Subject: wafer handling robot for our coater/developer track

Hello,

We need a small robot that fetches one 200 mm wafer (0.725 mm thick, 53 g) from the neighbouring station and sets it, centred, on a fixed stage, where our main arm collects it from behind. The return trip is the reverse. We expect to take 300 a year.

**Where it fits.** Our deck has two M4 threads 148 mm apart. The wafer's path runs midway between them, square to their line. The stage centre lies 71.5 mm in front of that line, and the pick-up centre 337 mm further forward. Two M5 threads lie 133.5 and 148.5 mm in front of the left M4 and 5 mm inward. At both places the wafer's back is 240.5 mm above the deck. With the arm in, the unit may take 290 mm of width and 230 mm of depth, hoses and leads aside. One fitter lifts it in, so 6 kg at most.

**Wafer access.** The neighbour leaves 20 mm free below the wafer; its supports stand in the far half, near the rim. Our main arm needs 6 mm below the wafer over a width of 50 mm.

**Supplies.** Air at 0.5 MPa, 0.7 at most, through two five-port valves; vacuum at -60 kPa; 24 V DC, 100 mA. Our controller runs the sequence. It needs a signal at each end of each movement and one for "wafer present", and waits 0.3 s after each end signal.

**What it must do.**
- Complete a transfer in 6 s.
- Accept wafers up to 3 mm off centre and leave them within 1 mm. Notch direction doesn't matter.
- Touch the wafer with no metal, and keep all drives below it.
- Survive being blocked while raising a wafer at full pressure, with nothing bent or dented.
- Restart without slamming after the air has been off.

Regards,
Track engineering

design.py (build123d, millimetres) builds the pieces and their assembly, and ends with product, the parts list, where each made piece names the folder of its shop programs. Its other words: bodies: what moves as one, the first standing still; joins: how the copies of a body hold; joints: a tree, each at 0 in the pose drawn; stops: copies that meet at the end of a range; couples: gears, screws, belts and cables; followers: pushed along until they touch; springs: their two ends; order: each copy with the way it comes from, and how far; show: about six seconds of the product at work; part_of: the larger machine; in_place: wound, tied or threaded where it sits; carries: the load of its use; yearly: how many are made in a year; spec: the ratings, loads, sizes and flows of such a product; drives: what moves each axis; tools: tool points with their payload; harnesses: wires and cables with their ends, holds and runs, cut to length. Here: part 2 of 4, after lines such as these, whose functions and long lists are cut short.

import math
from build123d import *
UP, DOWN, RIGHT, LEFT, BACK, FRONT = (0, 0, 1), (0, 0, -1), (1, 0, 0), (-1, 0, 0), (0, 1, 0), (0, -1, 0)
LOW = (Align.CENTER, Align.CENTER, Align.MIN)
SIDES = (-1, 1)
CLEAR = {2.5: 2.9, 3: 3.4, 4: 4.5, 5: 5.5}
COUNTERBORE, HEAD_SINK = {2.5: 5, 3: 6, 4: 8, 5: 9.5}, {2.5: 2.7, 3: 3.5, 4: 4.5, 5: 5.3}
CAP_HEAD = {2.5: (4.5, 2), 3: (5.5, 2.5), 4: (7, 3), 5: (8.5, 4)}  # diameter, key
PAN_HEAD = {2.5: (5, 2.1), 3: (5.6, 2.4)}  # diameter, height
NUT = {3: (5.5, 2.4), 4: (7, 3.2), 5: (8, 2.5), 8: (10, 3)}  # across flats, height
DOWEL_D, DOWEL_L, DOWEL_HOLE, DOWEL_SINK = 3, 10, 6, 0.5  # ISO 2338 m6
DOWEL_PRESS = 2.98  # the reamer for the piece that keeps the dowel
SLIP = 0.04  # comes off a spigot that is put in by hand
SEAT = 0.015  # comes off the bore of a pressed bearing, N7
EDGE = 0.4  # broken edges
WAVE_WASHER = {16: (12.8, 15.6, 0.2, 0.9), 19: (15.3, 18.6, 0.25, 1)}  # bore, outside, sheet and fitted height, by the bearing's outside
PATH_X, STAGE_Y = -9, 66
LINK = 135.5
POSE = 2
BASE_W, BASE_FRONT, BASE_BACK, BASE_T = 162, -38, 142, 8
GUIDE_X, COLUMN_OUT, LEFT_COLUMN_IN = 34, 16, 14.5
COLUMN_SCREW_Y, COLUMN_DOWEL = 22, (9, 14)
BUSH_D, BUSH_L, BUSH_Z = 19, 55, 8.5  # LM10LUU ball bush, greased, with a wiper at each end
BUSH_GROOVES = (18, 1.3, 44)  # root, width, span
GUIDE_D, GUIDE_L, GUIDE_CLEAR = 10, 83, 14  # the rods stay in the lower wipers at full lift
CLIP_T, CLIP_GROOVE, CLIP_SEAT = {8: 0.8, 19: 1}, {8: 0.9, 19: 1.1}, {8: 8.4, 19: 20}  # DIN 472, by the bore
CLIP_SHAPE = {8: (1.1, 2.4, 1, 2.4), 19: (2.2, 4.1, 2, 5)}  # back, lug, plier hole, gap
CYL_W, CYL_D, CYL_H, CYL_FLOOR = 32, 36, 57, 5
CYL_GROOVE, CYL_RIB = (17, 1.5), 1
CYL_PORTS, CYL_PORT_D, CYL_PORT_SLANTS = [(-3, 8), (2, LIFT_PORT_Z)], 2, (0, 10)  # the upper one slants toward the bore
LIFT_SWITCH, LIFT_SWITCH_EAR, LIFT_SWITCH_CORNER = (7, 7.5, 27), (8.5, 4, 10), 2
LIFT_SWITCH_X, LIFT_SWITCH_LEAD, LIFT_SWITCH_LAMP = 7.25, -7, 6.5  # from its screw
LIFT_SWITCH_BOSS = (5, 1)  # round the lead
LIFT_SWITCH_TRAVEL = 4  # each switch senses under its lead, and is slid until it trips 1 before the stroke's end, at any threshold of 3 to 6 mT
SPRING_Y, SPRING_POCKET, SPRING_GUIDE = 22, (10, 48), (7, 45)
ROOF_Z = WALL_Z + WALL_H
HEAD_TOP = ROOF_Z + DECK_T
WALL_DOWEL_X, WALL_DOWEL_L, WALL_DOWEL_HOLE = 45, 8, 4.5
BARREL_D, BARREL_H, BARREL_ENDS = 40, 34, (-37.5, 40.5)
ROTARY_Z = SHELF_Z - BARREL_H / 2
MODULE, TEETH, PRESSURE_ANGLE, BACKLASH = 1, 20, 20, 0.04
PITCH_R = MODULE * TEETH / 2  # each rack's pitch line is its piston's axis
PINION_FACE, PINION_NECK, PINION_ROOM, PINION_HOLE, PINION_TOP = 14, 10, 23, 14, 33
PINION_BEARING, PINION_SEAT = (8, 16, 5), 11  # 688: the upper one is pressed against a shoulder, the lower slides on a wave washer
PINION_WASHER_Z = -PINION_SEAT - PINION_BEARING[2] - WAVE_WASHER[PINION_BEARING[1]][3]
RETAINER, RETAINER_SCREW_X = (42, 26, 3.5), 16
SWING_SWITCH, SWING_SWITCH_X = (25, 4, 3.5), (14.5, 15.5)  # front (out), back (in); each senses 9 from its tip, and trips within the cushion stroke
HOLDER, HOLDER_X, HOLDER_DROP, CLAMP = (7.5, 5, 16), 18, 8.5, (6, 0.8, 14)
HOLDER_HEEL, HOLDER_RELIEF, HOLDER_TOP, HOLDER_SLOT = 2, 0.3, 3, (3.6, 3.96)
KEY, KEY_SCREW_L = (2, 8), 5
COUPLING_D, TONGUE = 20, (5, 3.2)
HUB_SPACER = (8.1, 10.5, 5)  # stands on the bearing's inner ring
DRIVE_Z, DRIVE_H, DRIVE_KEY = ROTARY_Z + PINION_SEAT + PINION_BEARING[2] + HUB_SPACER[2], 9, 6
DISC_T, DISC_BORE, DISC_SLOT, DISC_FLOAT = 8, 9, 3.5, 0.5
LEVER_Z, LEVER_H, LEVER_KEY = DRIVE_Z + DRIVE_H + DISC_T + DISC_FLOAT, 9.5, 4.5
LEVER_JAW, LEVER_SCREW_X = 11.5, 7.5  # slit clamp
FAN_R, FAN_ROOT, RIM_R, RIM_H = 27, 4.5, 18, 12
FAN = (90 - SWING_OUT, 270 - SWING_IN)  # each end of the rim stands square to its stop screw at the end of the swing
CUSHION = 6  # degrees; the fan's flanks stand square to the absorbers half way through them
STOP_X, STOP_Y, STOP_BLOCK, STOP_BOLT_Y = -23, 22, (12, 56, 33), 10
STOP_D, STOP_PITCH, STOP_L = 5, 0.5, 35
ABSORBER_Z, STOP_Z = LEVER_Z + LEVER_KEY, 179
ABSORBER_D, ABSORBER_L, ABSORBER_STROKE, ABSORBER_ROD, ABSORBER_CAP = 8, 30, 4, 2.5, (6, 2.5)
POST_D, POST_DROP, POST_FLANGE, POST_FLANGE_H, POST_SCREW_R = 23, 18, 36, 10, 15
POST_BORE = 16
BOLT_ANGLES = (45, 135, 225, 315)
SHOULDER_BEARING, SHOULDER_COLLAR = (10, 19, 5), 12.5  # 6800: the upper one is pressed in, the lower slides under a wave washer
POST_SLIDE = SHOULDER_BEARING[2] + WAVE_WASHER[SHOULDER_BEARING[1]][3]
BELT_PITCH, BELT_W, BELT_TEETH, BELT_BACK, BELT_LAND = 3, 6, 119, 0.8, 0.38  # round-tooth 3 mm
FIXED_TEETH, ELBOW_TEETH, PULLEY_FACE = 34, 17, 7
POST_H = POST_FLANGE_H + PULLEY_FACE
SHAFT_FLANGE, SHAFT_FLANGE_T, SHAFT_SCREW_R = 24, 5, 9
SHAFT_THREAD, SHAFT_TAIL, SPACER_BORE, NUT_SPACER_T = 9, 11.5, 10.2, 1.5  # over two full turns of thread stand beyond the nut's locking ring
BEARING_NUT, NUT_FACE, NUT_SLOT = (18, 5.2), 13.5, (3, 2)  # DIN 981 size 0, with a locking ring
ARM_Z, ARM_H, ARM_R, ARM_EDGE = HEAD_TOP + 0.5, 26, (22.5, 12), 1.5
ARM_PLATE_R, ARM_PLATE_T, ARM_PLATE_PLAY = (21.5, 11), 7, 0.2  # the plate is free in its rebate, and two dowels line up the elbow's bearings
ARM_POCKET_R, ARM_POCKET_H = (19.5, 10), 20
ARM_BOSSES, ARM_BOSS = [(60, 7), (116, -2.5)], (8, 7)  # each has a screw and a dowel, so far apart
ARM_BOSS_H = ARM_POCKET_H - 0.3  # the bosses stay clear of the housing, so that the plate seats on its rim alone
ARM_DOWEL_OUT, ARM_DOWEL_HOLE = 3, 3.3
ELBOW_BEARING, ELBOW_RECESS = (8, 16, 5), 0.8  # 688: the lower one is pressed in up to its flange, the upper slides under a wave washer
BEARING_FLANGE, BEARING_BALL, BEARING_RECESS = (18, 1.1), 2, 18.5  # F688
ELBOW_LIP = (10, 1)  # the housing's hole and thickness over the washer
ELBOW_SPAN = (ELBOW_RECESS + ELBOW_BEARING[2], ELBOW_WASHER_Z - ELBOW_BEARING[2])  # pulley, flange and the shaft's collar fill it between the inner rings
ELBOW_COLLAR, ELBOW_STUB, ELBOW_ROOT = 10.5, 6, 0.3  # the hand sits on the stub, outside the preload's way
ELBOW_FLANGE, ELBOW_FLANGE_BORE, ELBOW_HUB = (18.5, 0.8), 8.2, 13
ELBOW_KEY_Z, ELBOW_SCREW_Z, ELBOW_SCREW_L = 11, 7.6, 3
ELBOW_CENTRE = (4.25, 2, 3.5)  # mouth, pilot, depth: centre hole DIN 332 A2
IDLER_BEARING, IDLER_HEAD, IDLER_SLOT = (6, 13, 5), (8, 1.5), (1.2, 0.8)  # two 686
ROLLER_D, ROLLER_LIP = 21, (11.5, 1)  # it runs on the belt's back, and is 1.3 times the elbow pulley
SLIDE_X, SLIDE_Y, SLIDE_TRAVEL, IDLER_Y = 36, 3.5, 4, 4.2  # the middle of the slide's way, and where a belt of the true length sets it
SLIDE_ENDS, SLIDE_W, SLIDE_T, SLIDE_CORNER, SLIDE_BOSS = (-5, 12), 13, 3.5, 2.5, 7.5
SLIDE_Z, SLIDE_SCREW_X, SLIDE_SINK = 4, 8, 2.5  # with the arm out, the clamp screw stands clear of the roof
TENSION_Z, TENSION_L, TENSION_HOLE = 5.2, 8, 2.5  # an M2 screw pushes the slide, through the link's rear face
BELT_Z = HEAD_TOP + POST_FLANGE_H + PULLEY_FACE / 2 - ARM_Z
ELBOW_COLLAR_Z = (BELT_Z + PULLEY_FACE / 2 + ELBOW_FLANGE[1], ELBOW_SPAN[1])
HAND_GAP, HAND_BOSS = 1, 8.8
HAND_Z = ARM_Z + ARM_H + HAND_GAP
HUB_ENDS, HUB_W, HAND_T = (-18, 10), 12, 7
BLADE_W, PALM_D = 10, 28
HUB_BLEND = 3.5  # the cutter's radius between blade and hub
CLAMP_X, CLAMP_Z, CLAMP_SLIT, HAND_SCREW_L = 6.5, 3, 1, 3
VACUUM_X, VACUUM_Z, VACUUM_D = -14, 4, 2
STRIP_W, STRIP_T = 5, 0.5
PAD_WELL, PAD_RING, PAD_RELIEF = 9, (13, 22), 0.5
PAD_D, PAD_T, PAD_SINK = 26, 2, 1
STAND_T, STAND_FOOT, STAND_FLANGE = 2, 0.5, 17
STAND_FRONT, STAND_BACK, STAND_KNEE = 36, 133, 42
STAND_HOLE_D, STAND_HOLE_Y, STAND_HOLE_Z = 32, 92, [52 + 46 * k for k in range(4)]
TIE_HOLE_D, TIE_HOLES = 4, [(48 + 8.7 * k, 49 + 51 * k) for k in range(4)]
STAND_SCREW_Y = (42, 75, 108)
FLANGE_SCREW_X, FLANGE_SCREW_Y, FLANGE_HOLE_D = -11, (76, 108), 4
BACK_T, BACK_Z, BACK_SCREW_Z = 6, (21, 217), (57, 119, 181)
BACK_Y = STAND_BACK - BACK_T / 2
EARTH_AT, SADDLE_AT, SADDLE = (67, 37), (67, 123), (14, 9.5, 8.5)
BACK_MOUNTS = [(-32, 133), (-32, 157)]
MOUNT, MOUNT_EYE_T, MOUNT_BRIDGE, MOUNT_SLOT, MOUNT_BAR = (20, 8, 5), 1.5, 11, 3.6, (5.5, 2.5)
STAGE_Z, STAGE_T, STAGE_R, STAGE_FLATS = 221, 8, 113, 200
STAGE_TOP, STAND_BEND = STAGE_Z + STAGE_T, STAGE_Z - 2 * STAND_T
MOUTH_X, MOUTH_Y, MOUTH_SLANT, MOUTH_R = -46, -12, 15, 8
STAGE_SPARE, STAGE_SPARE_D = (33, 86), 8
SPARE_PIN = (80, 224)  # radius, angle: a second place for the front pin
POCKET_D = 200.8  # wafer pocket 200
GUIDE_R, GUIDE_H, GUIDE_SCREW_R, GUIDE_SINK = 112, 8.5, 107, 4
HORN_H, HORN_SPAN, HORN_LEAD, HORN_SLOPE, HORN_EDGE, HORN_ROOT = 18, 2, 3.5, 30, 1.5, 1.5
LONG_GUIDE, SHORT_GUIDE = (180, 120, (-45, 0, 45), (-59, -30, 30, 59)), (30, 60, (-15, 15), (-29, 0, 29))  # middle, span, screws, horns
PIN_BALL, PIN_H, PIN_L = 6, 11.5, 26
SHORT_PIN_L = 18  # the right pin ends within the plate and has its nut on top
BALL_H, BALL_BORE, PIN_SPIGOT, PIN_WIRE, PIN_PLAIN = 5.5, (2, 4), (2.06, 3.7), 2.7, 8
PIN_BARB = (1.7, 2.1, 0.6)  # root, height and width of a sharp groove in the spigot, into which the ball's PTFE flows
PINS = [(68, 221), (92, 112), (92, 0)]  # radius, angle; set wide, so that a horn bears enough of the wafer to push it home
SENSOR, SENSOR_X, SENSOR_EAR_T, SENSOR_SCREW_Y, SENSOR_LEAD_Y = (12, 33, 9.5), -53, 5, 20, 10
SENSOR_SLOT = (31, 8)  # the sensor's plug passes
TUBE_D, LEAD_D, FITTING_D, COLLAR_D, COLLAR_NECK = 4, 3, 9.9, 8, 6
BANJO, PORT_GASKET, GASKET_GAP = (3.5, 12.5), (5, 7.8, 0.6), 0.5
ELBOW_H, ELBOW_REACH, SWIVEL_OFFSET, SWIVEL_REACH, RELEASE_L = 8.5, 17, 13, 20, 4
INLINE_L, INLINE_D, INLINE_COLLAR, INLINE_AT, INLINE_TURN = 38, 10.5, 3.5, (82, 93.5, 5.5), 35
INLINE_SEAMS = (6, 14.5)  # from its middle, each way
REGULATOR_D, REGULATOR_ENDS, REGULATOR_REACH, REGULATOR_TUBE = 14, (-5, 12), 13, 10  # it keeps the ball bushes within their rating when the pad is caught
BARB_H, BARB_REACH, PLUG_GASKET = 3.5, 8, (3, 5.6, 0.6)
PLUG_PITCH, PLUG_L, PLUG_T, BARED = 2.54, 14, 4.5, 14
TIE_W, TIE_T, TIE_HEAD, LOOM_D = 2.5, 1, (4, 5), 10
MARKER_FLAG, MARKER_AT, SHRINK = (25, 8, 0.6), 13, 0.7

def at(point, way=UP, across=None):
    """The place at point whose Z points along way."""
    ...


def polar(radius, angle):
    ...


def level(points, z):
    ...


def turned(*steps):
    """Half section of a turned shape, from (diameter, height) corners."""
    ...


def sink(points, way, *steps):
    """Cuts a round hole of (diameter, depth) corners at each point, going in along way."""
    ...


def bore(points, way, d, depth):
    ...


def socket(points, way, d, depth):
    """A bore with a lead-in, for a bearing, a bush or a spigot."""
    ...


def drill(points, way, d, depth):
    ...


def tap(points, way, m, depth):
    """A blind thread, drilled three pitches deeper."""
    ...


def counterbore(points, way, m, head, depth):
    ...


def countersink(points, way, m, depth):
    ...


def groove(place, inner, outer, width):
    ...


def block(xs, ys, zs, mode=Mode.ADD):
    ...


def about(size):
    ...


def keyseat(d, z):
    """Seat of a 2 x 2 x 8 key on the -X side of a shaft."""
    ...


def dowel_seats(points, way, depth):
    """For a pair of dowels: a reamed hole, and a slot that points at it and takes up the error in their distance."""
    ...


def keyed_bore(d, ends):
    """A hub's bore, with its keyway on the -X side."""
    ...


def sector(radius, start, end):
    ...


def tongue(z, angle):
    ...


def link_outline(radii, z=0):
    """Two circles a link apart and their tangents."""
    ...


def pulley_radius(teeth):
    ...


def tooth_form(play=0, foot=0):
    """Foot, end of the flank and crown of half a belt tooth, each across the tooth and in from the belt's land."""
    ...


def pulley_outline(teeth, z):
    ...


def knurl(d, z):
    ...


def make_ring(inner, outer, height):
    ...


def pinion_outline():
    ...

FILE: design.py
def make_pinion_shaft():
    d, low = PINION_BEARING[0], -PINION_SEAT - PINION_BEARING[2]
    tail = d - SLIP / 2
    with BuildPart() as shaft:
        revolve(turned((0, low), (d - 1, low), (d, low + 0.5), (d, -PINION_SEAT), (PINION_NECK, -PINION_SEAT), (PINION_NECK, PINION_SEAT),
                       (d, PINION_SEAT), (d, -low), (tail, -low), (tail, PINION_TOP - 0.5), (tail - 1, PINION_TOP), (0, PINION_TOP)), Axis.Z)
        extrude(pinion_outline(), amount=PINION_FACE / 2, both=True)
        fillet([e for e in shaft.edges(Select.NEW).filter_by(GeomType.CIRCLE) if e.radius < PITCH_R - 2 * MODULE], 0.8)
        keyseat(d, DRIVE_Z + DRIVE_KEY - ROTARY_Z)
    return shaft.part


def make_bearing_retainer():
    """Its origin is the actuator's."""
    under = -BARREL_H / 2 - RETAINER[2]
    with BuildPart() as retainer:
        with BuildSketch(Plane.XY.offset(under)):
            RectangleRounded(*RETAINER[:2], 6)
        extrude(amount=RETAINER[2])
        with BuildSketch(Plane.XY.offset(-BARREL_H / 2)):
            Circle((PINION_ROOM - SLIP) / 2)
        extrude(amount=BARREL_H / 2 - PINION_SEAT)
        socket([(0, 0, -PINION_SEAT)], DOWN, PINION_BEARING[1], -PINION_SEAT - PINION_WASHER_Z)
        countersink([(s * RETAINER_SCREW_X, 0, under) for s in SIDES], UP, 3, RETAINER[2])
    return retainer.part


def make_switch_holder():
    width, thick, height = HOLDER
    with BuildPart() as holder:
        block(about(width), (-thick, 0), (HOLDER_TOP - height, HOLDER_TOP))
        block(about(width), (-HOLDER_SLOT[1], 0), about(HOLDER_SLOT[0]), Mode.SUBTRACT)
        block(about(width), (-HOLDER_RELIEF, 0), (HOLDER_TOP - height + HOLDER_HEEL, HOLDER_TOP), Mode.SUBTRACT)  # it bears on its heel and on the switch
        bore([(0, 0, -HOLDER_DROP)], FRONT, CLEAR[2.5], thick)
    return holder.part


def make_switch_clamp():
    width, thick, height = CLAMP
    with BuildPart() as clamp:
        with BuildSketch(Plane.XZ):
            with Locations((0, 2.5 - height / 2)):
                RectangleRounded(width, height, 0.5)
            with Locations((0, -HOLDER_DROP)):
                Circle(CLEAR[2.5] / 2, mode=Mode.SUBTRACT)
        extrude(amount=thick)
    return clamp.part


def make_hub_spacer():
    return make_ring(*HUB_SPACER)


def make_drive_hub():
    with BuildPart() as hub:
        Cylinder(COUPLING_D / 2, DRIVE_H, align=LOW)
        extrude(tongue(DRIVE_H, 0), amount=TONGUE[1])
        keyed_bore(PINION_BEARING[0], (0, DRIVE_H + TONGUE[1]))
        bore([(0, 0, DRIVE_KEY)], LEFT, 3, COUPLING_D)  # a set screw bears on the key
    return hub.part


def make_coupling_disc():
    with BuildPart() as disc:
        add(make_ring(DISC_BORE, COUPLING_D, DISC_T))
        block(about(2 * COUPLING_D), about(TONGUE[0]), (0, DISC_SLOT), Mode.SUBTRACT)
        block(about(TONGUE[0]), about(2 * COUPLING_D), (DISC_T - DISC_SLOT, DISC_T), Mode.SUBTRACT)
    return disc.part


def make_stop_lever():
    screw = [(LEVER_SCREW_X, 0, LEVER_KEY)]
    with BuildPart() as lever:
        with BuildSketch() as outline:
            Circle(COUPLING_D / 2)
            Rectangle(LEVER_JAW, COUPLING_D, align=(Align.MIN, Align.CENTER))
            Rectangle(COUPLING_D, COUPLING_D / 2, align=(Align.CENTER, Align.MAX))
            add(sector(FAN_R, FAN[0] - CUSHION / 2, FAN[1] + CUSHION / 2))
            fillet([v for v in outline.vertices() if v.X < -1 and math.hypot(v.X, v.Y) < RIM_R], FAN_ROOT)
        extrude(amount=LEVER_H)
        with BuildSketch(Plane.XY.offset(LEVER_H)):
            add(sector(FAN_R, *FAN))
            Circle(RIM_R, mode=Mode.SUBTRACT)
        extrude(amount=RIM_H)
        extrude(tongue(-TONGUE[1], 90), amount=TONGUE[1])
        keyed_bore(PINION_BEARING[0], (-TONGUE[1], LEVER_H))
        block((0, LEVER_JAW), about(CLAMP_SLIT), (0, LEVER_H), Mode.SUBTRACT)
        bore(screw, FRONT, CLEAR[4], COUPLING_D / 2)
        bore(screw, BACK, 4, COUPLING_D / 2)
    return lever.part

def make_stop_block():
    """Its origin is in the face that lies against the roof."""
    thick, width, height = STOP_BLOCK
    with BuildPart() as stop:
        block(about(thick), about(width), (-height, 0))
        chamfer(stop.edges().filter_by(Axis.X), EDGE)
        for d, z in ((ABSORBER_D, ABSORBER_Z), (STOP_D, STOP_Z)):
            bore([(-thick / 2, s * STOP_Y, z - ROOF_Z) for s in SIDES], RIGHT, d, thick)
        tap([(0, s * STOP_BOLT_Y, 0) for s in SIDES], DOWN, 4, 9)
        dowel_seats([(0, s * STOP_Y, 0) for s in SIDES], DOWN, WALL_DOWEL_HOLE)
    return stop.part


# ---------------------------------------------------------------- arm

def make_shoulder_post():
    _, seat, width = SHOULDER_BEARING
    d = POST_D - SLIP
    with BuildPart() as post:
        revolve(turned((0, -POST_DROP), (d - 1, -POST_DROP), (d, 0.5 - POST_DROP), (d, 0), (POST_FLANGE, 0), (POST_FLANGE, POST_FLANGE_H), (0, POST_FLANGE_H)), Axis.Z)
        extrude(pulley_outline(FIXED_TEETH, POST_FLANGE_H), amount=PULLEY_FACE)
        bore([(0, 0, POST_H)], DOWN, POST_BORE, POST_H + POST_DROP)
        socket([(0, 0, POST_H)], DOWN, seat - SEAT, width)
        socket([(0, 0, -POST_DROP)], UP, seat, POST_SLIDE)
        tap(level(POST_SCREWS, 0), UP, 3, 6)
    return post.part


def make_shoulder_shaft():
    d, tail, flange = SHOULDER_BEARING[0], PINION_BEARING[0], POST_H + 0.5
    step = -POST_DROP - SHAFT_THREAD
    end, top = step - SHAFT_TAIL, flange + SHAFT_FLANGE_T
    with BuildPart() as shaft:
        revolve(turned((0, end), (tail - 1, end), (tail, end + 0.5), (tail, step), (d - 1, step), (d, step + 0.5),
                       (d, -POST_DROP - 1), (d - 1.2, -POST_DROP - 1), (d - 1.2, 0.5 - POST_DROP), (d, 0.5 - POST_DROP),
                       (d, POST_H), (SHOULDER_COLLAR, POST_H), (SHOULDER_COLLAR, flange), (SHAFT_FLANGE - SLIP, flange),
                       (SHAFT_FLANGE - SLIP, top - EDGE), (SHAFT_FLANGE - 1, top), (0, top)), Axis.Z)
        bore(level(SHAFT_SCREWS, flange), UP, 3, SHAFT_FLANGE_T)
        keyseat(PINION_BEARING[0], LEVER_Z + LEVER_KEY - HEAD_TOP)
    return shaft.part


def make_bearing_spacer():
    return make_ring(SPACER_BORE, SHOULDER_COLLAR, POST_DROP + POST_H - 2 * SHOULDER_BEARING[2])


def make_nut_spacer():
    return make_ring(SPACER_BORE, SHOULDER_COLLAR, NUT_SPACER_T)


def make_arm_housing():
    with BuildPart() as housing:
        extrude(link_outline(ARM_R), amount=ARM_H)
        fillet(housing.edges().group_by(Axis.Z)[-1], ARM_EDGE)
        extrude(link_outline(ARM_PLATE_R), amount=ARM_PLATE_T, mode=Mode.SUBTRACT)
        extrude(link_outline(ARM_POCKET_R), amount=ARM_POCKET_H, mode=Mode.SUBTRACT)
        bore([(0, 0, 0)], UP, SHAFT_FLANGE, POST_H + SHAFT_FLANGE_T)
        socket([(LINK, 0, ARM_POCKET_H)], UP, ELBOW_BEARING[1], ARM_H - ELBOW_LIP[1] - ARM_POCKET_H)
        bore([(LINK, 0, ARM_H)], DOWN, *ELBOW_LIP)
        dowel_seats(level(ARM_DOWELS[::-1], ARM_POCKET_H), UP, ARM_DOWEL_HOLE)  # the round hole lies next to the elbow
        countersink(level(ARM_SCREWS, ARM_H), DOWN, 3, ARM_H - ARM_POCKET_H)
        countersink(level(SHAFT_SCREWS, ARM_H), DOWN, 3, ARM_H - ARM_POCKET_H)
        for place, d in ((TENSION_PORT, TENSION_HOLE), (GAUGE_PORT, 3)):
            bore([place.position], -ARM_REAR, d, ARM_R[0] - ARM_POCKET_R[0])
    return housing.part


def slide_outline(plane, play=0, travel=0):
    with BuildSketch(plane) as outline:
        with Locations((sum(SLIDE_ENDS) / 2, 0)):
            RectangleRounded(SLIDE_ENDS[1] - SLIDE_ENDS[0] - play, SLIDE_W + travel, SLIDE_CORNER)
    return outline.sketch


def make_arm_plate():
    shoulder = ELBOW_SPAN[0] - BEARING_FLANGE[1]
    with BuildPart() as plate:
        extrude(link_outline([r - ARM_PLATE_PLAY for r in ARM_PLATE_R]), amount=ARM_PLATE_T)
        chamfer(plate.edges().group_by(Axis.Z)[-1], EDGE)
        with BuildSketch():
            with Locations(ARM_BOSSES):
                SlotCenterToCenter(*ARM_BOSS)
        extrude(amount=ARM_BOSS_H)
        tap(level(ARM_SCREWS, ARM_BOSS_H), DOWN, 3, 7)
        drill(level(ARM_DOWELS, ARM_BOSS_H), DOWN, DOWEL_PRESS, DOWEL_HOLE)
        bore([(0, 0, 0)], UP, POST_FLANGE + 1, ARM_PLATE_T)
        bore([(LINK, 0, shoulder)], UP, BEARING_RECESS, ARM_PLATE_T)
        socket([(LINK, 0, shoulder)], DOWN, ELBOW_BEARING[1] - SEAT, shoulder)
        extrude(slide_outline(Plane(SLIDE * Pos(0, SLIDE_Y, SLIDE_Z)), travel=SLIDE_TRAVEL), amount=ARM_PLATE_T, mode=Mode.SUBTRACT)
        for wide, depth in ((CLEAR[3], SLIDE_Z), (COUNTERBORE[3], SLIDE_SINK)):
            with BuildSketch(Plane(SLIDE * Pos(SLIDE_SCREW_X, SLIDE_Y))):
                SlotCenterToCenter(SLIDE_TRAVEL, wide, rotation=90)
            extrude(amount=depth, mode=Mode.SUBTRACT)
        bore([TENSION_TIP.position], ARM_REAR, 2, ARM_PLATE_R[0])
    return plate.part


def make_idler_roller():
    """Its origin is between the two bearings, which are pressed in up to its lip."""
    (_, seat, width), (hole, lip) = IDLER_BEARING, ROLLER_LIP
    with BuildPart() as roller:
        with Locations((0, 0, -width)):
            Cylinder(ROLLER_D / 2, 2 * width + lip, align=LOW)
        chamfer(roller.edges().filter_by(GeomType.CIRCLE), EDGE)
        socket([(0, 0, -width)], UP, seat - SEAT, 2 * width)
        bore([(0, 0, width)], UP, hole, lip)
    return roller.part


def make_idler_post():
    """Its origin is between the two bearings, which its head draws down onto the slide."""
    (d, _, width), (head, thick) = IDLER_BEARING, IDLER_HEAD
    end, top = 0.2 - width, width + thick
    with BuildPart() as post:
        revolve(turned((0, end), (d - 0.6, end), (d, end + 0.3), (d, width), (head, width), (head, top), (0, top)), Axis.Z)
        tap([(0, 0, end)], UP, 3, 7)
        block(about(head), about(IDLER_SLOT[0]), (top - IDLER_SLOT[1], top), Mode.SUBTRACT)  # a driver holds it here
    return post.part


def make_idler_slide():
    """Its origin is in its underside, on the idler's axis."""
    height = BELT_Z - IDLER_BEARING[2] - SLIDE_Z
    with BuildPart() as slide:
        extrude(slide_outline(Plane.XY, play=2 * SLIP), amount=SLIDE_T)
        Cylinder(SLIDE_BOSS / 2, height, align=LOW)
        bore([(SLIDE_SCREW_X, 0, 0)], UP, 3, SLIDE_T)
        countersink([(0, 0, 0)], UP, 3, height)
    return slide.part


def make_elbow_shaft():
    d, top, (low, high) = ELBOW_BEARING[0], HAND_Z + HAND_T - ARM_Z, ELBOW_COLLAR_Z
    mouth, pilot, depth = ELBOW_CENTRE
    with BuildPart() as shaft:
        revolve(turned((0, ELBOW_RECESS), (d - 1, ELBOW_RECESS), (d, ELBOW_RECESS + 0.5), (d, low), (ELBOW_COLLAR, low), (ELBOW_COLLAR, high), (d, high),
                       (d, ARM_H - EDGE), (d - EDGE, ARM_H), (ELBOW_STUB, ARM_H), (ELBOW_STUB, top - 0.5), (ELBOW_STUB - 1, top), (0, top)), Axis.Z)
        fillet(shaft.edges().filter_by(GeomType.CIRCLE).filter_by_position(Axis.Z, ARM_H - 0.01, ARM_H + 0.01).sort_by(SortBy.RADIUS)[0], ELBOW_ROOT)
        sink([(0, 0, ELBOW_RECESS)], UP, (mouth, 0), (pilot, (mouth - pilot) / 2 / math.tan(math.radians(30))))
        drill([(0, 0, ELBOW_RECESS)], UP, pilot, depth)
        keyseat(d, ELBOW_KEY_Z)
    return shaft.part


def make_elbow_pulley():
    (rim, thick), (low, high), foot = ELBOW_FLANGE, about(PULLEY_FACE), ELBOW_SPAN[0] - BELT_Z
    with BuildPart() as pulley:  # its hub stands on the lower bearing's inner ring
        extrude(pulley_outline(ELBOW_TEETH, low), amount=PULLEY_FACE)
        revolve(turned((0, foot), (ELBOW_COLLAR, foot), (ELBOW_HUB, foot + 0.2), (ELBOW_HUB, low - thick), (rim, low - thick), (rim, low), (0, low)), Axis.Z)
        keyed_bore(ELBOW_BEARING[0], (foot, high))
        bore([(0, 0, ELBOW_SCREW_Z - BELT_Z)], RIGHT, 2, ELBOW_HUB / 2)  # for a set screw
    return pulley.part


def make_pulley_flange():
    return make_ring(ELBOW_FLANGE_BORE, *ELBOW_FLANGE)


def make_hand_link():
    channel = ((VACUUM_X - LINK) / 2, 0)
    run_out = math.sqrt(HUB_BLEND ** 2 - (HUB_BLEND - (HUB_W - BLADE_W) / 2) ** 2)
    with BuildPart() as link:
        with BuildSketch() as outline:
            with Locations((-LINK, 0)):
                Circle(PALM_D / 2)
                Rectangle(LINK, BLADE_W, align=(Align.MIN, Align.CENTER))
            fillet(outline.vertices().filter_by_position(Axis.X, -LINK, -LINK / 2), 8)
            with Locations((HUB_ENDS[0] - run_out, 0)):
                Rectangle(run_out + HUB_ENDS[1] - HUB_ENDS[0], HUB_W, align=(Align.MIN, Align.CENTER))
                with GridLocations(0, BLADE_W + 2 * HUB_BLEND, 1, 2):
                    Circle(HUB_BLEND, mode=Mode.SUBTRACT)
        extrude(amount=HAND_T)
        with Locations((0, 0, -HAND_GAP)):
            Cylinder(HAND_BOSS / 2, HAND_GAP, align=LOW)
        # Slit clamp and set screw: the link is turned on the elbow shaft to aim the pad's line, and then locked
        socket([(0, 0, -HAND_GAP)], UP, ELBOW_STUB, HAND_T + HAND_GAP)
        block((0, HUB_ENDS[1]), about(CLAMP_SLIT), (-HAND_GAP, HAND_T), Mode.SUBTRACT)
        bore([(CLAMP_X, 0, CLAMP_Z)], BACK, CLEAR[3], HUB_W / 2)
        bore([(CLAMP_X, 0, CLAMP_Z), (0, 0, CLAMP_Z)], FRONT, 3, HUB_W / 2)
        # Vacuum: an M3 port across the hub, and a covered channel to the pad
        bore([(VACUUM_X, -HUB_W / 2, VACUUM_Z)], BACK, 3, HUB_W)
        for wide, depth in ((STRIP_W + 0.2, STRIP_T), (VACUUM_D, VACUUM_D)):
            with BuildSketch():
                with Locations(channel):
                    SlotCenterToCenter(LINK + VACUUM_X, wide)
            extrude(amount=depth, mode=Mode.SUBTRACT)
        bore([(VACUUM_X, 0, 0)], UP, VACUUM_D, VACUUM_Z)
        bore([(-LINK, 0, 0)], UP, VACUUM_D, HAND_T)
        bore([(-LINK, 0, HAND_T)], DOWN, PAD_D, PAD_SINK)
    return link.part


def make_channel_strip():
    with BuildPart() as strip:
        with BuildSketch():
            SlotCenterToCenter(LINK + VACUUM_X, STRIP_W)
        extrude(amount=STRIP_T)
    return strip.part


def make_vacuum_pad():
    floor = PAD_T - PAD_RELIEF
    with BuildPart() as pad:  # a sealing rim and an inner land that the vacuum crosses
        add(make_ring(VACUUM_D, PAD_D - 0.1, PAD_T))
        bore([(0, 0, floor)], UP, PAD_WELL, PAD_RELIEF)
        groove(at((0, 0, floor)), *PAD_RING, PAD_RELIEF)
        block(about(sum(PAD_RING) / 2), about(VACUUM_D), (floor, PAD_T), Mode.SUBTRACT)
    return pad.part


# ---------------------------------------------------------------- stand and stage

def stand_web():
    with BuildSketch(Plane.YZ) as web:
        Polygon((STAND_FRONT, STAND_FOOT), (STAND_BACK, STAND_FOOT), (STAND_BACK, STAND_BEND), (STAGE_Y, STAND_BEND), (STAND_FRONT, STAND_KNEE), align=None)
        with Locations([(STAND_HOLE_Y, z) for z in STAND_HOLE_Z]):
            Circle(STAND_HOLE_D / 2, mode=Mode.SUBTRACT)
        with Locations([(y, BASE_T / 2) for y in STAND_SCREW_Y] + [(BACK_Y, z) for z in BACK_SCREW_Z]):
            Circle(CLEAR[3] / 2, mode=Mode.SUBTRACT)
        with Locations(TIE_HOLES):
            Circle(TIE_HOLE_D / 2, mode=Mode.SUBTRACT)
    return web.sketch


def make_stand_side():
    with BuildPart() as side:
        extrude(stand_web(), amount=-STAND_T)
        with BuildSketch(Plane((-2 * STAND_T, STAND_BACK, STAND_BEND), RIGHT, FRONT)):
            Circle(2 * STAND_T)
            Circle(STAND_T, mode=Mode.SUBTRACT)
            Rectangle(2 * STAND_T, 2 * STAND_T, align=(Align.MIN, Align.MIN), mode=Mode.INTERSECT)
            with Locations((0, STAND_T)):
                Rectangle(STAND_FLANGE - 2 * STAND_T, STAND_T, align=(Align.MAX, Align.MIN))
        extrude(amount=STAND_BACK - STAGE_Y)
        bore([(FLANGE_SCREW_X, y, STAGE_Z) for y in FLANGE_SCREW_Y], DOWN, FLANGE_HOLE_D, STAND_T)
    return side.part


def make_back_plate():
    with BuildPart() as plate:
        block(about(BASE_W), about(BACK_T), BACK_Z)
        chamfer(plate.edges().group_by(Axis.Y)[-1], EDGE)
        for s in SIDES:
            tap([(s * BASE_W / 2, 0, z) for z in BACK_SCREW_Z], (-s, 0, 0), 3, 9)
        bore([(x, -BACK_T / 2, z) for x, z in (SADDLE_AT, *BACK_MOUNTS)], BACK, 3, BACK_T)
        bore([(EARTH_AT[0], -BACK_T / 2, EARTH_AT[1])], BACK, 4, BACK_T)
    return plate.part


def make_stage_plate():
    rise = math.tan(math.radians(MOUTH_SLANT))
    far = 2 * STAGE_R
    with BuildSketch() as mouth:  # the hand comes in here
        Polygon((MOUTH_X, -far), (far, -far), (far, MOUTH_Y - STAGE_R * rise), (MOUTH_X, MOUTH_Y + (STAGE_R - MOUTH_X) * rise), align=None)
        fillet(mouth.vertices().sort_by(Axis.Y)[-1], MOUTH_R)
    threads = [polar(GUIDE_SCREW_R, a) for a in GUIDE_SCREW_ANGLES] + [polar(*pin) for pin in (*PINS, SPARE_PIN)]
    threads += [(x - PATH_X, y - STAGE_Y) for x, y in FLANGE_SCREWS] + [(SENSOR_X, s * SENSOR_SCREW_Y) for s in SIDES]
    with BuildPart() as plate:
        with BuildSketch():
            Circle(STAGE_R)
            Rectangle(2 * far, STAGE_FLATS, mode=Mode.INTERSECT)
            add(mouth.sketch, mode=Mode.SUBTRACT)
            with Locations((SENSOR_X, 0)):
                SlotOverall(*SENSOR_SLOT, rotation=90, mode=Mode.SUBTRACT)
            with Locations(STAGE_SPARE):
                Circle(STAGE_SPARE_D / 2, mode=Mode.SUBTRACT)
        extrude(amount=STAGE_T)
        bore(level(threads, 0), UP, 3, STAGE_T)
    return plate.part


def wafer_guide(span, screws, horns):
    """An arc of the wafer pocket, even about X; its horns lead the wafer's edge in."""
    outer, lead_h = 2 * GUIDE_R, HORN_LEAD / math.tan(math.radians(HORN_SLOPE))
    rail = turned((POCKET_D, 0), (outer, 0), (outer, GUIDE_H), (POCKET_D, GUIDE_H))
    horn = turned((POCKET_D, GUIDE_H), (outer, GUIDE_H), (outer, HORN_H - HORN_EDGE), (outer - 2 * HORN_EDGE, HORN_H), (POCKET_D + 2 * HORN_LEAD, HORN_H), (POCKET_D, HORN_H - lead_h))
    with BuildPart() as guide:
        revolve(rail.rotate(Axis.Z, -span / 2), Axis.Z, span)
        for angle in horns:
            revolve(horn.rotate(Axis.Z, angle - HORN_SPAN / 2), Axis.Z, HORN_SPAN)
        roots = guide.edges().filter_by(GeomType.LINE).filter_by_position(Axis.Z, GUIDE_H - 0.01, GUIDE_H + 0.01)
        fillet(roots, HORN_ROOT)
        counterbore([(*polar(GUIDE_SCREW_R, a), GUIDE_H) for a in screws], DOWN, 3, GUIDE_SINK, GUIDE_H)
    return guide.part


def make_long_guide():
    return wafer_guide(*LONG_GUIDE[1:])


def make_short_guide():
    return wafer_guide(*SHORT_GUIDE[1:])


def wafer_pin(length):
    """An M3 stud that is set for height; its origin is the top of its ball."""
    spigot, top = PIN_SPIGOT[0], PIN_SPIGOT[1] - BALL_H
    with BuildPart() as pin:
        revolve(turned((0, -length), (3, -length), (3, -PIN_PLAIN), (PIN_WIRE, -PIN_PLAIN), (PIN_WIRE, -BALL_H),
                       (spigot, -BALL_H), (spigot, top - EDGE), (spigot - EDGE, top), (0, top)), Axis.Z)
        groove(at((0, 0, PIN_BARB[1] - BALL_H)), PIN_BARB[0], PIN_WIRE, PIN_BARB[2])
    return pin.part


def make_wafer_pin():
    return wafer_pin(PIN_L)


def make_short_wafer_pin():
    return wafer_pin(SHORT_PIN_L)


def make_pin_ball():
    with BuildPart() as ball:
        with Locations((0, 0, -PIN_BALL / 2)):
            Sphere(PIN_BALL / 2)
        split(bisect_by=Plane.XY.offset(-BALL_H))
        drill([(0, 0, -BALL_H)], UP, *BALL_BORE)
    return ball.part


# ---------------------------------------------------------------- bought parts

def shank(m, length):
    return (0, -length), (0.77 * m, -length), (m, 0.12 * m - length)


def hexagon(flats, z):
    with BuildSketch(Plane.XY.offset(z)) as outline:
        RegularPolygon(flats / 2, 6, major_radius=False)
    return outline.sketch


def make_cap_screw(m, length):
    head, key = CAP_HEAD[m]
    with BuildPart() as screw:
        revolve(turned(*shank(m, length), (m, 0), (head, 0), (head, 0.9 * m), (0.9 * head, m), (0, m)), Axis.Z)
        extrude(hexagon(key, m), amount=-0.55 * m, mode=Mode.SUBTRACT)
    return screw.part


def make_flat_screw(m, length):
    with BuildPart() as screw:
        revolve(turned(*shank(m, length), (m, -0.62 * m), (2.24 * m, 0), (0, 0)), Axis.Z)
        extrude(hexagon((m + 1) / 2, 0), amount=-0.44 * m, mode=Mode.SUBTRACT)
    return screw.part


def make_pan_screw(m, length):
    head, height = PAN_HEAD[m]
    with BuildPart() as screw:
        revolve(turned(*shank(m, length), (m, 0), (head, 0), (head, height), (0, height)), Axis.Z)
        fillet(screw.edges().filter_by(GeomType.CIRCLE).sort_by(Axis.Z)[-1], 0.55 * height)
        for plane in (Plane.XZ, Plane.YZ):  # cross recess
            with BuildSketch(plane):
                Polygon((-m / 2, height), (-m / 6, 0.3 * height), (m / 6, 0.3 * height), (m / 2, height), align=None)
            extrude(amount=m / 8, both=True, mode=Mode.SUBTRACT)
    return screw.part


def make_set_screw(m, length):
    with BuildPart() as screw:
        revolve(turned(*shank(m, length), (m, 0), (0, 0)), Axis.Z)
        extrude(hexagon(m / 2, 0), amount=-0.39 * length, mode=Mode.SUBTRACT)
    return screw.part


def make_nut(m):
    flats, height = NUT[m]
    bevel = 0.15 * flats * math.tan(math.radians(30))
    with BuildPart() as nut:
        extrude(hexagon(flats, 0), amount=height)
        revolve(turned((m, 0), (flats, 0), (1.3 * flats, bevel), (1.3 * flats, height - bevel), (flats, height), (m, height)), Axis.Z, mode=Mode.INTERSECT)
    return nut.part


def make_bearing_nut():
    d, (outer, height), (wide, deep) = SHOULDER_BEARING[0], BEARING_NUT, NUT_SLOT
    with BuildPart() as nut:
        revolve(turned((d, 0), (NUT_FACE, 0), (outer, (outer - NUT_FACE) / 2 * math.tan(math.radians(30))), (outer, height), (d, height)), Axis.Z)
        with PolarLocations(outer / 2, 4):
            Box(2 * deep, wide, height, align=LOW, mode=Mode.SUBTRACT)
    return nut.part


def make_pin(d, length):
    with BuildPart() as pin:
        Cylinder(d / 2, length, align=LOW)
        chamfer(pin.edges().filter_by(GeomType.CIRCLE), 0.25)
    return pin.part


def make_key():
    with BuildPart() as key:
        with BuildSketch(Plane((0, 0, 0), UP, LEFT)):
            SlotOverall(KEY[1], KEY[0])
        extrude(amount=KEY[0])
    return key.part


def make_circlip(d):
    """DIN 472, as it sits in the groove of a bore d."""
    outer, (back, lug, hole, gap) = CLIP_SEAT[d] / 2, CLIP_SHAPE[d]
    reach = outer - lug + hole
    turns = [90 + s * math.degrees(math.asin((gap / 2 + hole) / reach)) for s in SIDES]
    with BuildPart() as clip:
        with BuildSketch():
            Circle(outer + back)
            with Locations((0, 0.2 * back)):
                Circle(outer - 0.8 * back, mode=Mode.SUBTRACT)
            with Locations([Location(polar(outer, turn), turn) for turn in turns]):
                Rectangle(2 * lug, 2 * hole)
            Circle(outer, mode=Mode.INTERSECT)
            Polygon((0, 0), *[polar(2 * d, turn - s * math.degrees(math.asin(hole / outer))) for s, turn in zip(SIDES, turns)], align=None, mode=Mode.SUBTRACT)
            Rectangle(gap, d, align=(Align.CENTER, Align.MIN), mode=Mode.SUBTRACT)
            with Locations([polar(reach, turn) for turn in turns]):
                Circle(hole / 2, mode=Mode.SUBTRACT)
        extrude(amount=CLIP_T[d])
    return clip.part


def make_wave_washer(d):
    """Three waves, at its fitted height in a bore d; free, it is about twice as high."""
    inner, outer, thick, height = WAVE_WASHER[d]
    wave = (height - thick) / 2
    rims = [Edge.make_spline([(*polar(rim / 2, a), wave + polar(wave, 3 * a)[0]) for a in range(0, 360, 10)], periodic=True) for rim in (inner, outer)]
    with BuildPart() as washer:
        extrude(Face.make_surface_from_curves(*rims), amount=thick, dir=UP)
    return washer.part


def make_o_ring(inner, cord):
    with BuildPart() as ring:
        Torus((inner + cord) / 2, cord / 2)
    return ring.part


def make_inner_ring(d, outer, width):
    return make_ring(d, d + 0.32 * (outer - d), width)


def make_outer_ring(d, outer, width):
    shield = d + 0.32 * (outer - d) + 0.1
    with BuildPart() as ring:
        add(make_ring(shield, outer, width))
        for z in (0, width - 0.3):
            groove(at((0, 0, z)), d, outer - 0.25 * (outer - d), 0.3)
    return ring.part


def ball_row(d, outer, width, play=0):
    return Solid.make_torus((d + outer) / 4, BEARING_BALL / 2 + play).moved(Pos(Z=width / 2))


def make_grooved_ring(d, outer, width):
    with BuildPart() as ring:
        add(make_inner_ring(d, outer, width))
        add(ball_row(d, outer, width, 0.01), mode=Mode.SUBTRACT)
    return ring.part


def make_flanged_ring(d, outer, width):
    rim, thick = BEARING_FLANGE
    with BuildPart() as ring:
        add([make_outer_ring(d, outer, width), ball_row(d, outer, width)])
        with Locations((0, 0, width - thick)):
            add(make_ring(outer, rim, thick))
    return ring.part

def make_ball_bush():
    root, width, span = BUSH_GROOVES
    with BuildPart() as bush:
        Cylinder(BUSH_D / 2, BUSH_L, align=LOW)
        chamfer(bush.edges().filter_by(GeomType.CIRCLE), EDGE)
        bore([(0, 0, 0)], UP, GUIDE_D + SLIP, BUSH_L)
        for end in (at((0, 0, 0)), at((0, 0, BUSH_L), DOWN)):
            groove(end * Pos(Z=(BUSH_L - span) / 2), root, BUSH_D, width)
            groove(end, GUIDE_D + 1, BUSH_D - 4, 0.6)  # the wiper's lip
    return bush.part


def belt_line(out):
    """The way of the belt, so far outside its pitch line: from the elbow's tip past the idler and round the shoulder."""
    elbow = (Vector(LINK, 0), pulley_radius(ELBOW_TEETH) + out)
    wheels = [elbow, (IDLER_AT, out - BELT_BACK - ROLLER_D / 2), (Vector(0, 0), pulley_radius(FIXED_TEETH) + out), elbow]
    tip = Vector(LINK + elbow[1], 0)
    with BuildLine() as line:
        here, heading = tip, BACK
        for (a, ra), (b, rb) in zip(wheels, wheels[1:]):
            side = (b - a).normalized().rotate(Axis.Z, -math.degrees(math.acos((ra - rb) / (b - a).length)))
            TangentArc(here, a + side * ra, tangent=heading)
            span = Line(a + side * ra, b + side * rb)
            here, heading = span @ 1, span % 1
        TangentArc(here, tip, tangent=heading)
    return line.wire()


def make_belt():
    line = belt_line(0)
    tip, run = line.param_at_point((LINK + pulley_radius(ELBOW_TEETH), 0)), math.radians(POSE) * pulley_radius(FIXED_TEETH)
    shares = [(tip + (k - run / BELT_PITCH) / BELT_TEETH) % 1 for k in range(BELT_TEETH)]
    planes = [Plane(line @ share, line % share, UP) for share in shares]
    teeth = [[[plane.from_local_coords((s * across, BELT_LAND + depth)) for across, depth in tooth_form()] for s in SIDES] for plane in planes]
    edges = []
    for (rear, front), (following, _) in zip(teeth, teeth[1:] + teeth[:1]):
        edges += [Edge.make_line(*rear[:2]), Edge.make_three_point_arc(*rear[1:], front[1]), Edge.make_line(front[1], front[0]), Edge.make_line(front[0], following[0])]
    with BuildPart() as belt:
        extrude(Face(belt_line(BELT_BACK), [Wire(edges)]), amount=BELT_W, dir=UP)
    return belt.part


def make_absorber_body():
    with BuildPart() as body:
        revolve(turned((0, -ABSORBER_L), (ABSORBER_D - 1, -ABSORBER_L), (ABSORBER_D, 0.5 - ABSORBER_L), (ABSORBER_D, -0.5), (ABSORBER_D - 1, 0), (0, 0)), Axis.Z)
        chamber = -4 - ABSORBER_STROKE
        sink([(0, 0, 0)], DOWN, (ABSORBER_ROD + 0.1, 0), (ABSORBER_ROD + 0.1, 2), (5.1, 2), (5.1, -chamber))
        block(about(ABSORBER_D), about(1), (-ABSORBER_L, 1.5 - ABSORBER_L), Mode.SUBTRACT)
    return body.part


def make_absorber_rod():
    cap, top = ABSORBER_CAP[0], ABSORBER_STROKE + ABSORBER_CAP[1]
    with BuildPart() as rod:
        revolve(turned((0, -4), (5, -4), (5, -2), (ABSORBER_ROD, -2), (ABSORBER_ROD, ABSORBER_STROKE), (cap, ABSORBER_STROKE), (cap, top - 0.3), (ABSORBER_ROD, top), (0, top)), Axis.Z)
    return rod.part


def make_swing_switch():
    length, thick, height = SWING_SWITCH
    with BuildPart() as switch:
        block(about(length), (-thick, 0), about(height))
        chamfer(switch.faces().sort_by(Axis.Y)[0].edges(), 0.3)
        bore([(2.5 - length / 2, -thick, 0)], BACK, 1.5, 0.3)  # lamp
    return switch.part


def make_lift_switch():
    """A cylinder switch with a slotted fixing ear; the origin is under the slot."""
    (width, thick, height), (ear_w, ear_t, ear_h) = LIFT_SWITCH, LIFT_SWITCH_EAR
    face = CYL_GROOVE[1] - thick
    with BuildPart() as switch:
        block([LIFT_SWITCH_X + x for x in about(width)], (face, CYL_GROOVE[1]), about(height))
        chamfer(switch.edges().filter_by(Axis.Y), LIFT_SWITCH_CORNER)
        with BuildSketch(Plane.XZ):
            RectangleRounded(ear_w, ear_h, 1)
            SlotCenterToCenter(LIFT_SWITCH_TRAVEL, CLEAR[3], rotation=90, mode=Mode.SUBTRACT)
        extrude(amount=ear_t)
        with Locations(at((LIFT_SWITCH_X, face, LIFT_SWITCH_LEAD), FRONT)):
            Cylinder(LIFT_SWITCH_BOSS[0] / 2, LIFT_SWITCH_BOSS[1], align=LOW)
        bore([(LIFT_SWITCH_X, face, LIFT_SWITCH_LAMP)], BACK, 2.5, 0.4)
    return switch.part


def make_wafer_sensor():
    width, length, height = SENSOR
    with BuildPart() as sensor:
        Box(width, length, height, align=LOW)
        Box(width, 2 * SENSOR_SCREW_Y + 7, SENSOR_EAR_T, align=LOW)
        bore([(0, s * SENSOR_SCREW_Y, 0) for s in SIDES], UP, CLEAR[3], SENSOR_EAR_T)
        block(about(6), about(20), (height - 0.4, height), Mode.SUBTRACT)  # lens window
        block((width / 2 - 0.2, width / 2), about(length - 4), (1.5, height - 1.5), Mode.SUBTRACT)
    return sensor.part


def needle(z):
    """Stem, knurled lock nut and knob of a speed controller, from z up."""
    with Locations((0, 0, z)):
        Cylinder(1.75, 6, align=LOW)
    extrude(knurl(8.5, z + 1.3), amount=3)
    extrude(knurl(6, z + 5.5), amount=4)


def release_collar(z):
    return (COLLAR_NECK, z), (COLLAR_NECK, z + 2), (COLLAR_D, z + 2), (COLLAR_D, z + RELEASE_L - 0.5), (COLLAR_D - 1, z + RELEASE_L), (0, z + RELEASE_L)


def make_valve_stud():
    with BuildPart() as stud:
        revolve(turned(*shank(5, 4), (5, GASKET_GAP), (8, GASKET_GAP), (8, BANJO[0]), (6, BANJO[0]), (6, BANJO[1]), (0, BANJO[1])), Axis.Z)
        extrude(hexagon(8, BANJO[1]), amount=4.5)
        needle(BANJO[1] + 4.5)
        bore([(0, 0, -4)], UP, 2.5, ELBOW_H + 5.5)
        bore([(0, 0, ELBOW_H)], RIGHT, 2, 4)
    return stud.part


def make_elbow_body():
    with BuildPart() as body:
        revolve(turned((0, BANJO[0]), (9.6, BANJO[0]), (9.6, BANJO[1]), (0, BANJO[1])), Axis.Z)
        branch = turned((0, 0), (7, 0), (7, 6), (FITTING_D, 7.5), (FITTING_D, ELBOW_REACH), *release_collar(ELBOW_REACH))
        revolve(branch.moved(at((0, 0, ELBOW_H), RIGHT)), Axis((0, 0, ELBOW_H), RIGHT))
        bore([(0, 0, 0)], UP, 6, BANJO[1])
        bore([(0, 0, ELBOW_H)], RIGHT, 2.5, ELBOW_REACH + RELEASE_L)
    return body.part


def make_swivel_body():
    with BuildPart() as body:
        revolve(turned((0, BANJO[0]), (9.6, BANJO[0]), (9.6, BANJO[1]), (0, BANJO[1])), Axis.Z)
        with Locations(at((0, 0, ELBOW_H), RIGHT)):
            Cylinder(2.8, SWIVEL_OFFSET, align=LOW)
        branch = turned((0, BANJO[0]), (7, BANJO[0]), (7, ELBOW_H + 3), (FITTING_D, ELBOW_H + 4), (FITTING_D, SWIVEL_REACH), *release_collar(SWIVEL_REACH))
        revolve(branch.moved(Pos(X=SWIVEL_OFFSET)), Axis((SWIVEL_OFFSET, 0, 0), UP))
        bore([(0, 0, 0)], UP, 6, BANJO[1])
        bore([(0, 0, ELBOW_H)], RIGHT, 2, SWIVEL_OFFSET)
        bore([(SWIVEL_OFFSET, 0, SWIVEL_REACH + RELEASE_L)], DOWN, 2.5, SWIVEL_REACH + RELEASE_L - ELBOW_H + 1.5)
    return body.part


def make_guide_ring():
    return make_ring(COLLAR_NECK, COLLAR_D + 0.5, 1.5)


def make_inline_collar():
    with BuildPart() as collar:
        revolve(turned((2.5, -3), (COLLAR_NECK, -3), (COLLAR_NECK, 0), (COLLAR_D + 1, 0), (COLLAR_D + 1, 3), (COLLAR_D, INLINE_COLLAR), (2.5, INLINE_COLLAR)), Axis.Z)
    return collar.part


def make_inline_body():
    with BuildPart() as body:
        Cylinder(INLINE_D / 2, INLINE_L, rotation=(90, 0, 0))
        chamfer(body.edges().filter_by(GeomType.CIRCLE), 0.6)
        Cylinder(INLINE_D / 2 - 0.5, INLINE_D / 2 + 1, align=LOW)
        bore([(0, -INLINE_L / 2, 0)], BACK, 2.5, INLINE_L)
        bore([(0, 0, INLINE_D / 2 + 1)], DOWN, COLLAR_NECK, 3)
        for s in SIDES:
            bore([(0, s * INLINE_L / 2, 0)], (0, -s, 0), COLLAR_NECK, 3)
            for y in INLINE_SEAMS:
                groove(at((0, s * y, 0), (0, s, 0)), INLINE_D - EDGE, INLINE_D + EDGE, EDGE)
    return body.part


def make_inline_needle():
    with BuildPart() as stem:
        with Locations((0, 0, INLINE_D / 2 - 2)):
            Cylinder(COLLAR_NECK / 2, 3, align=LOW)
        needle(INLINE_D / 2 + 1)
    return stem.part


def make_lift_regulator():
    """In line, with its knob on top; its origin is between its mouths."""
    d, (low, high), mouth = REGULATOR_D, REGULATOR_ENDS, REGULATOR_REACH + RELEASE_L
    with BuildPart() as regulator:
        revolve(turned((0, low), (d, low), (d, high), (d - 4, high), (d - 4, high + 1.5), (0, high + 1.5)), Axis.Z)
        branch = turned((0, 0), (COLLAR_D + 1, 0), (COLLAR_D + 1, REGULATOR_REACH), *release_collar(REGULATOR_REACH))
        for s in SIDES:
            revolve(branch.moved(at((0, 0, 0), (0, s, 0))), Axis((0, 0, 0), (0, s, 0)))
        extrude(knurl(d - 1, high + 1.5), amount=9)
        bore([(0, -mouth, 0)], BACK, 2.5, 2 * mouth)
    return regulator.part


def make_vacuum_elbow():
    with BuildPart() as elbow:
        revolve(turned(*shank(3, 3), (3, GASKET_GAP), (6.5, GASKET_GAP), (6.5, 2 * BARB_H - 1), (0, 2 * BARB_H - 1)), Axis.Z)
        extrude(hexagon(5, 2 * BARB_H - 1), amount=1.5)
        block(about(6), about(0.7), (2 * BARB_H - 0.3, 2 * BARB_H + 0.5), Mode.SUBTRACT)  # driver slot
        with Locations(at((0, 0, BARB_H), RIGHT)):
            Cylinder(1.6, BARB_REACH, align=LOW)
        bore([(0, 0, -3)], UP, 1.5, BARB_H + 4)
        bore([(0, 0, BARB_H)], RIGHT, 1.4, BARB_REACH)
    return elbow.part


def make_tie_mount():
    length, width, height = MOUNT
    with BuildPart() as mount:
        with BuildSketch():
            with Locations(((length - width) / 2, 0)):
                RectangleRounded(length, width, 2)
        extrude(amount=height)
        block((-width, MOUNT_BRIDGE - width / 2), about(width), (MOUNT_EYE_T, height), Mode.SUBTRACT)
        slot = [MOUNT_BRIDGE + x for x in about(MOUNT_SLOT)]
        block(slot, about(width), (0, height), Mode.SUBTRACT)
        block(slot, about(MOUNT_BAR[0]), (height - MOUNT_BAR[1], height))  # the tie goes round this bar
        bore([(0, 0, 0)], UP, CLEAR[3], MOUNT_EYE_T)
    return mount.part


def make_cable_saddle():
    length, width, height = SADDLE
    with BuildPart() as saddle:
        Box(length, width, height, align=LOW)
        block(about(length), about(5), (4.5, 6.5), Mode.SUBTRACT)
        counterbore([(0, 0, height)], DOWN, 3, height - MOUNT_EYE_T, height)
    return saddle.part


def make_tie(across, thick, width=TIE_W):
    """Drawn shut round a bundle, with its head toward +X."""
    with BuildPart() as tie:
        with BuildSketch():
            for grown, mode in ((2 * TIE_T, Mode.ADD), (0, Mode.SUBTRACT)):
                if across > thick:
                    SlotOverall(across + grown, thick + grown, mode=mode)
                else:
                    Circle((across + grown) / 2, mode=mode)
        extrude(amount=width / 2, both=True)
        with Locations(((across + TIE_T) / 2, 0, 0)):
            Box(*TIE_HEAD, width + 2.2, align=(Align.MIN, Align.CENTER, Align.CENTER))
        fillet(tie.edges().filter_by(GeomType.LINE).group_by(Axis.X)[-1], 1)
    return tie.part


def make_mount_tie(bundle, place):
    """Round a mount's bar, and round the bundle at place; its origin is the mount's."""
    (wide, thick), play = MOUNT_BAR, 0.1
    with BuildPart() as tie:
        with BuildSketch(Plane((MOUNT_BRIDGE, 0, MOUNT[2] - thick / 2), BACK, RIGHT)):
            RectangleRounded(wide + play + 2 * TIE_T, thick + play + 2 * TIE_T, TIE_T)
            Rectangle(wide + play, thick + play, mode=Mode.SUBTRACT)
        extrude(amount=TIE_W / 2, both=True)
        add(place * make_tie(bundle, bundle))
    return tie.part


def make_marker(bundle):
    length, width, thick = MARKER_FLAG
    root = bundle / 2 + TIE_HEAD[0]
    with BuildPart() as marker:
        add(make_tie(bundle, bundle))
        with BuildSketch(Plane.XZ):
            with Locations((root + width / 2, 0)):
                RectangleRounded(width, length, 1)
        extrude(amount=thick / 2, both=True)
    return marker.part


def make_plug(ways):
    """A crimp housing with a latch; the wires leave at the origin toward -Z."""
    with BuildPart() as plug:
        Box(ways * PLUG_PITCH + 1.5, PLUG_T, PLUG_L, align=LOW)
        block(about(3), (PLUG_T / 2, PLUG_T / 2 + 1.5), (3, PLUG_L - 1))
        block(about(6), (PLUG_T / 2, PLUG_T / 2 + 2), (2, 4.5))
        for x in ((k - (ways - 1) / 2) * PLUG_PITCH for k in range(ways)):
            block((x - 0.7, x + 0.7), about(1.4), (PLUG_L - 5, PLUG_L), Mode.SUBTRACT)
            block((x - 0.5, x + 0.5), (-PLUG_T / 2, -1), (2, 3.2), Mode.SUBTRACT)  # the contact's lance catches here
        with Locations([(s * (ways - 2) * PLUG_PITCH / 2, -PLUG_T / 2, PLUG_L / 2) for s in SIDES]):
            Box(0.8, 2, PLUG_L / 2, align=LOW)  # polarising ribs
    return plug.part


# ---------------------------------------------------------------- places

COLUMN_SCREWS = [(sx * GUIDE_X, sy * COLUMN_SCREW_Y) for sx in SIDES for sy in SIDES]
COLUMN_DOWELS = [(sx * (GUIDE_X + COLUMN_DOWEL[0]), sy * COLUMN_DOWEL[1]) for sx in SIDES for sy in SIDES]
CYL_FEEDS = [at((CYL_W / 2, y, z), (*polar(-1, slant), 0)) for (y, z), slant in zip(CYL_PORTS, CYL_PORT_SLANTS)]
SPRINGS = [(-GUIDE_X, s * SPRING_Y) for s in SIDES]
POST_SCREWS = [polar(POST_SCREW_R, angle) for angle in BOLT_ANGLES]
SHAFT_SCREWS = [polar(SHAFT_SCREW_R, angle) for angle in BOLT_ANGLES]
STOP_BOLTS, STOP_DOWELS = [[(PATH_X + STOP_X, s * y) for s in SIDES] for y in (STOP_BOLT_Y, STOP_Y)]
RACK_Y = [s * PITCH_R for s in SIDES]
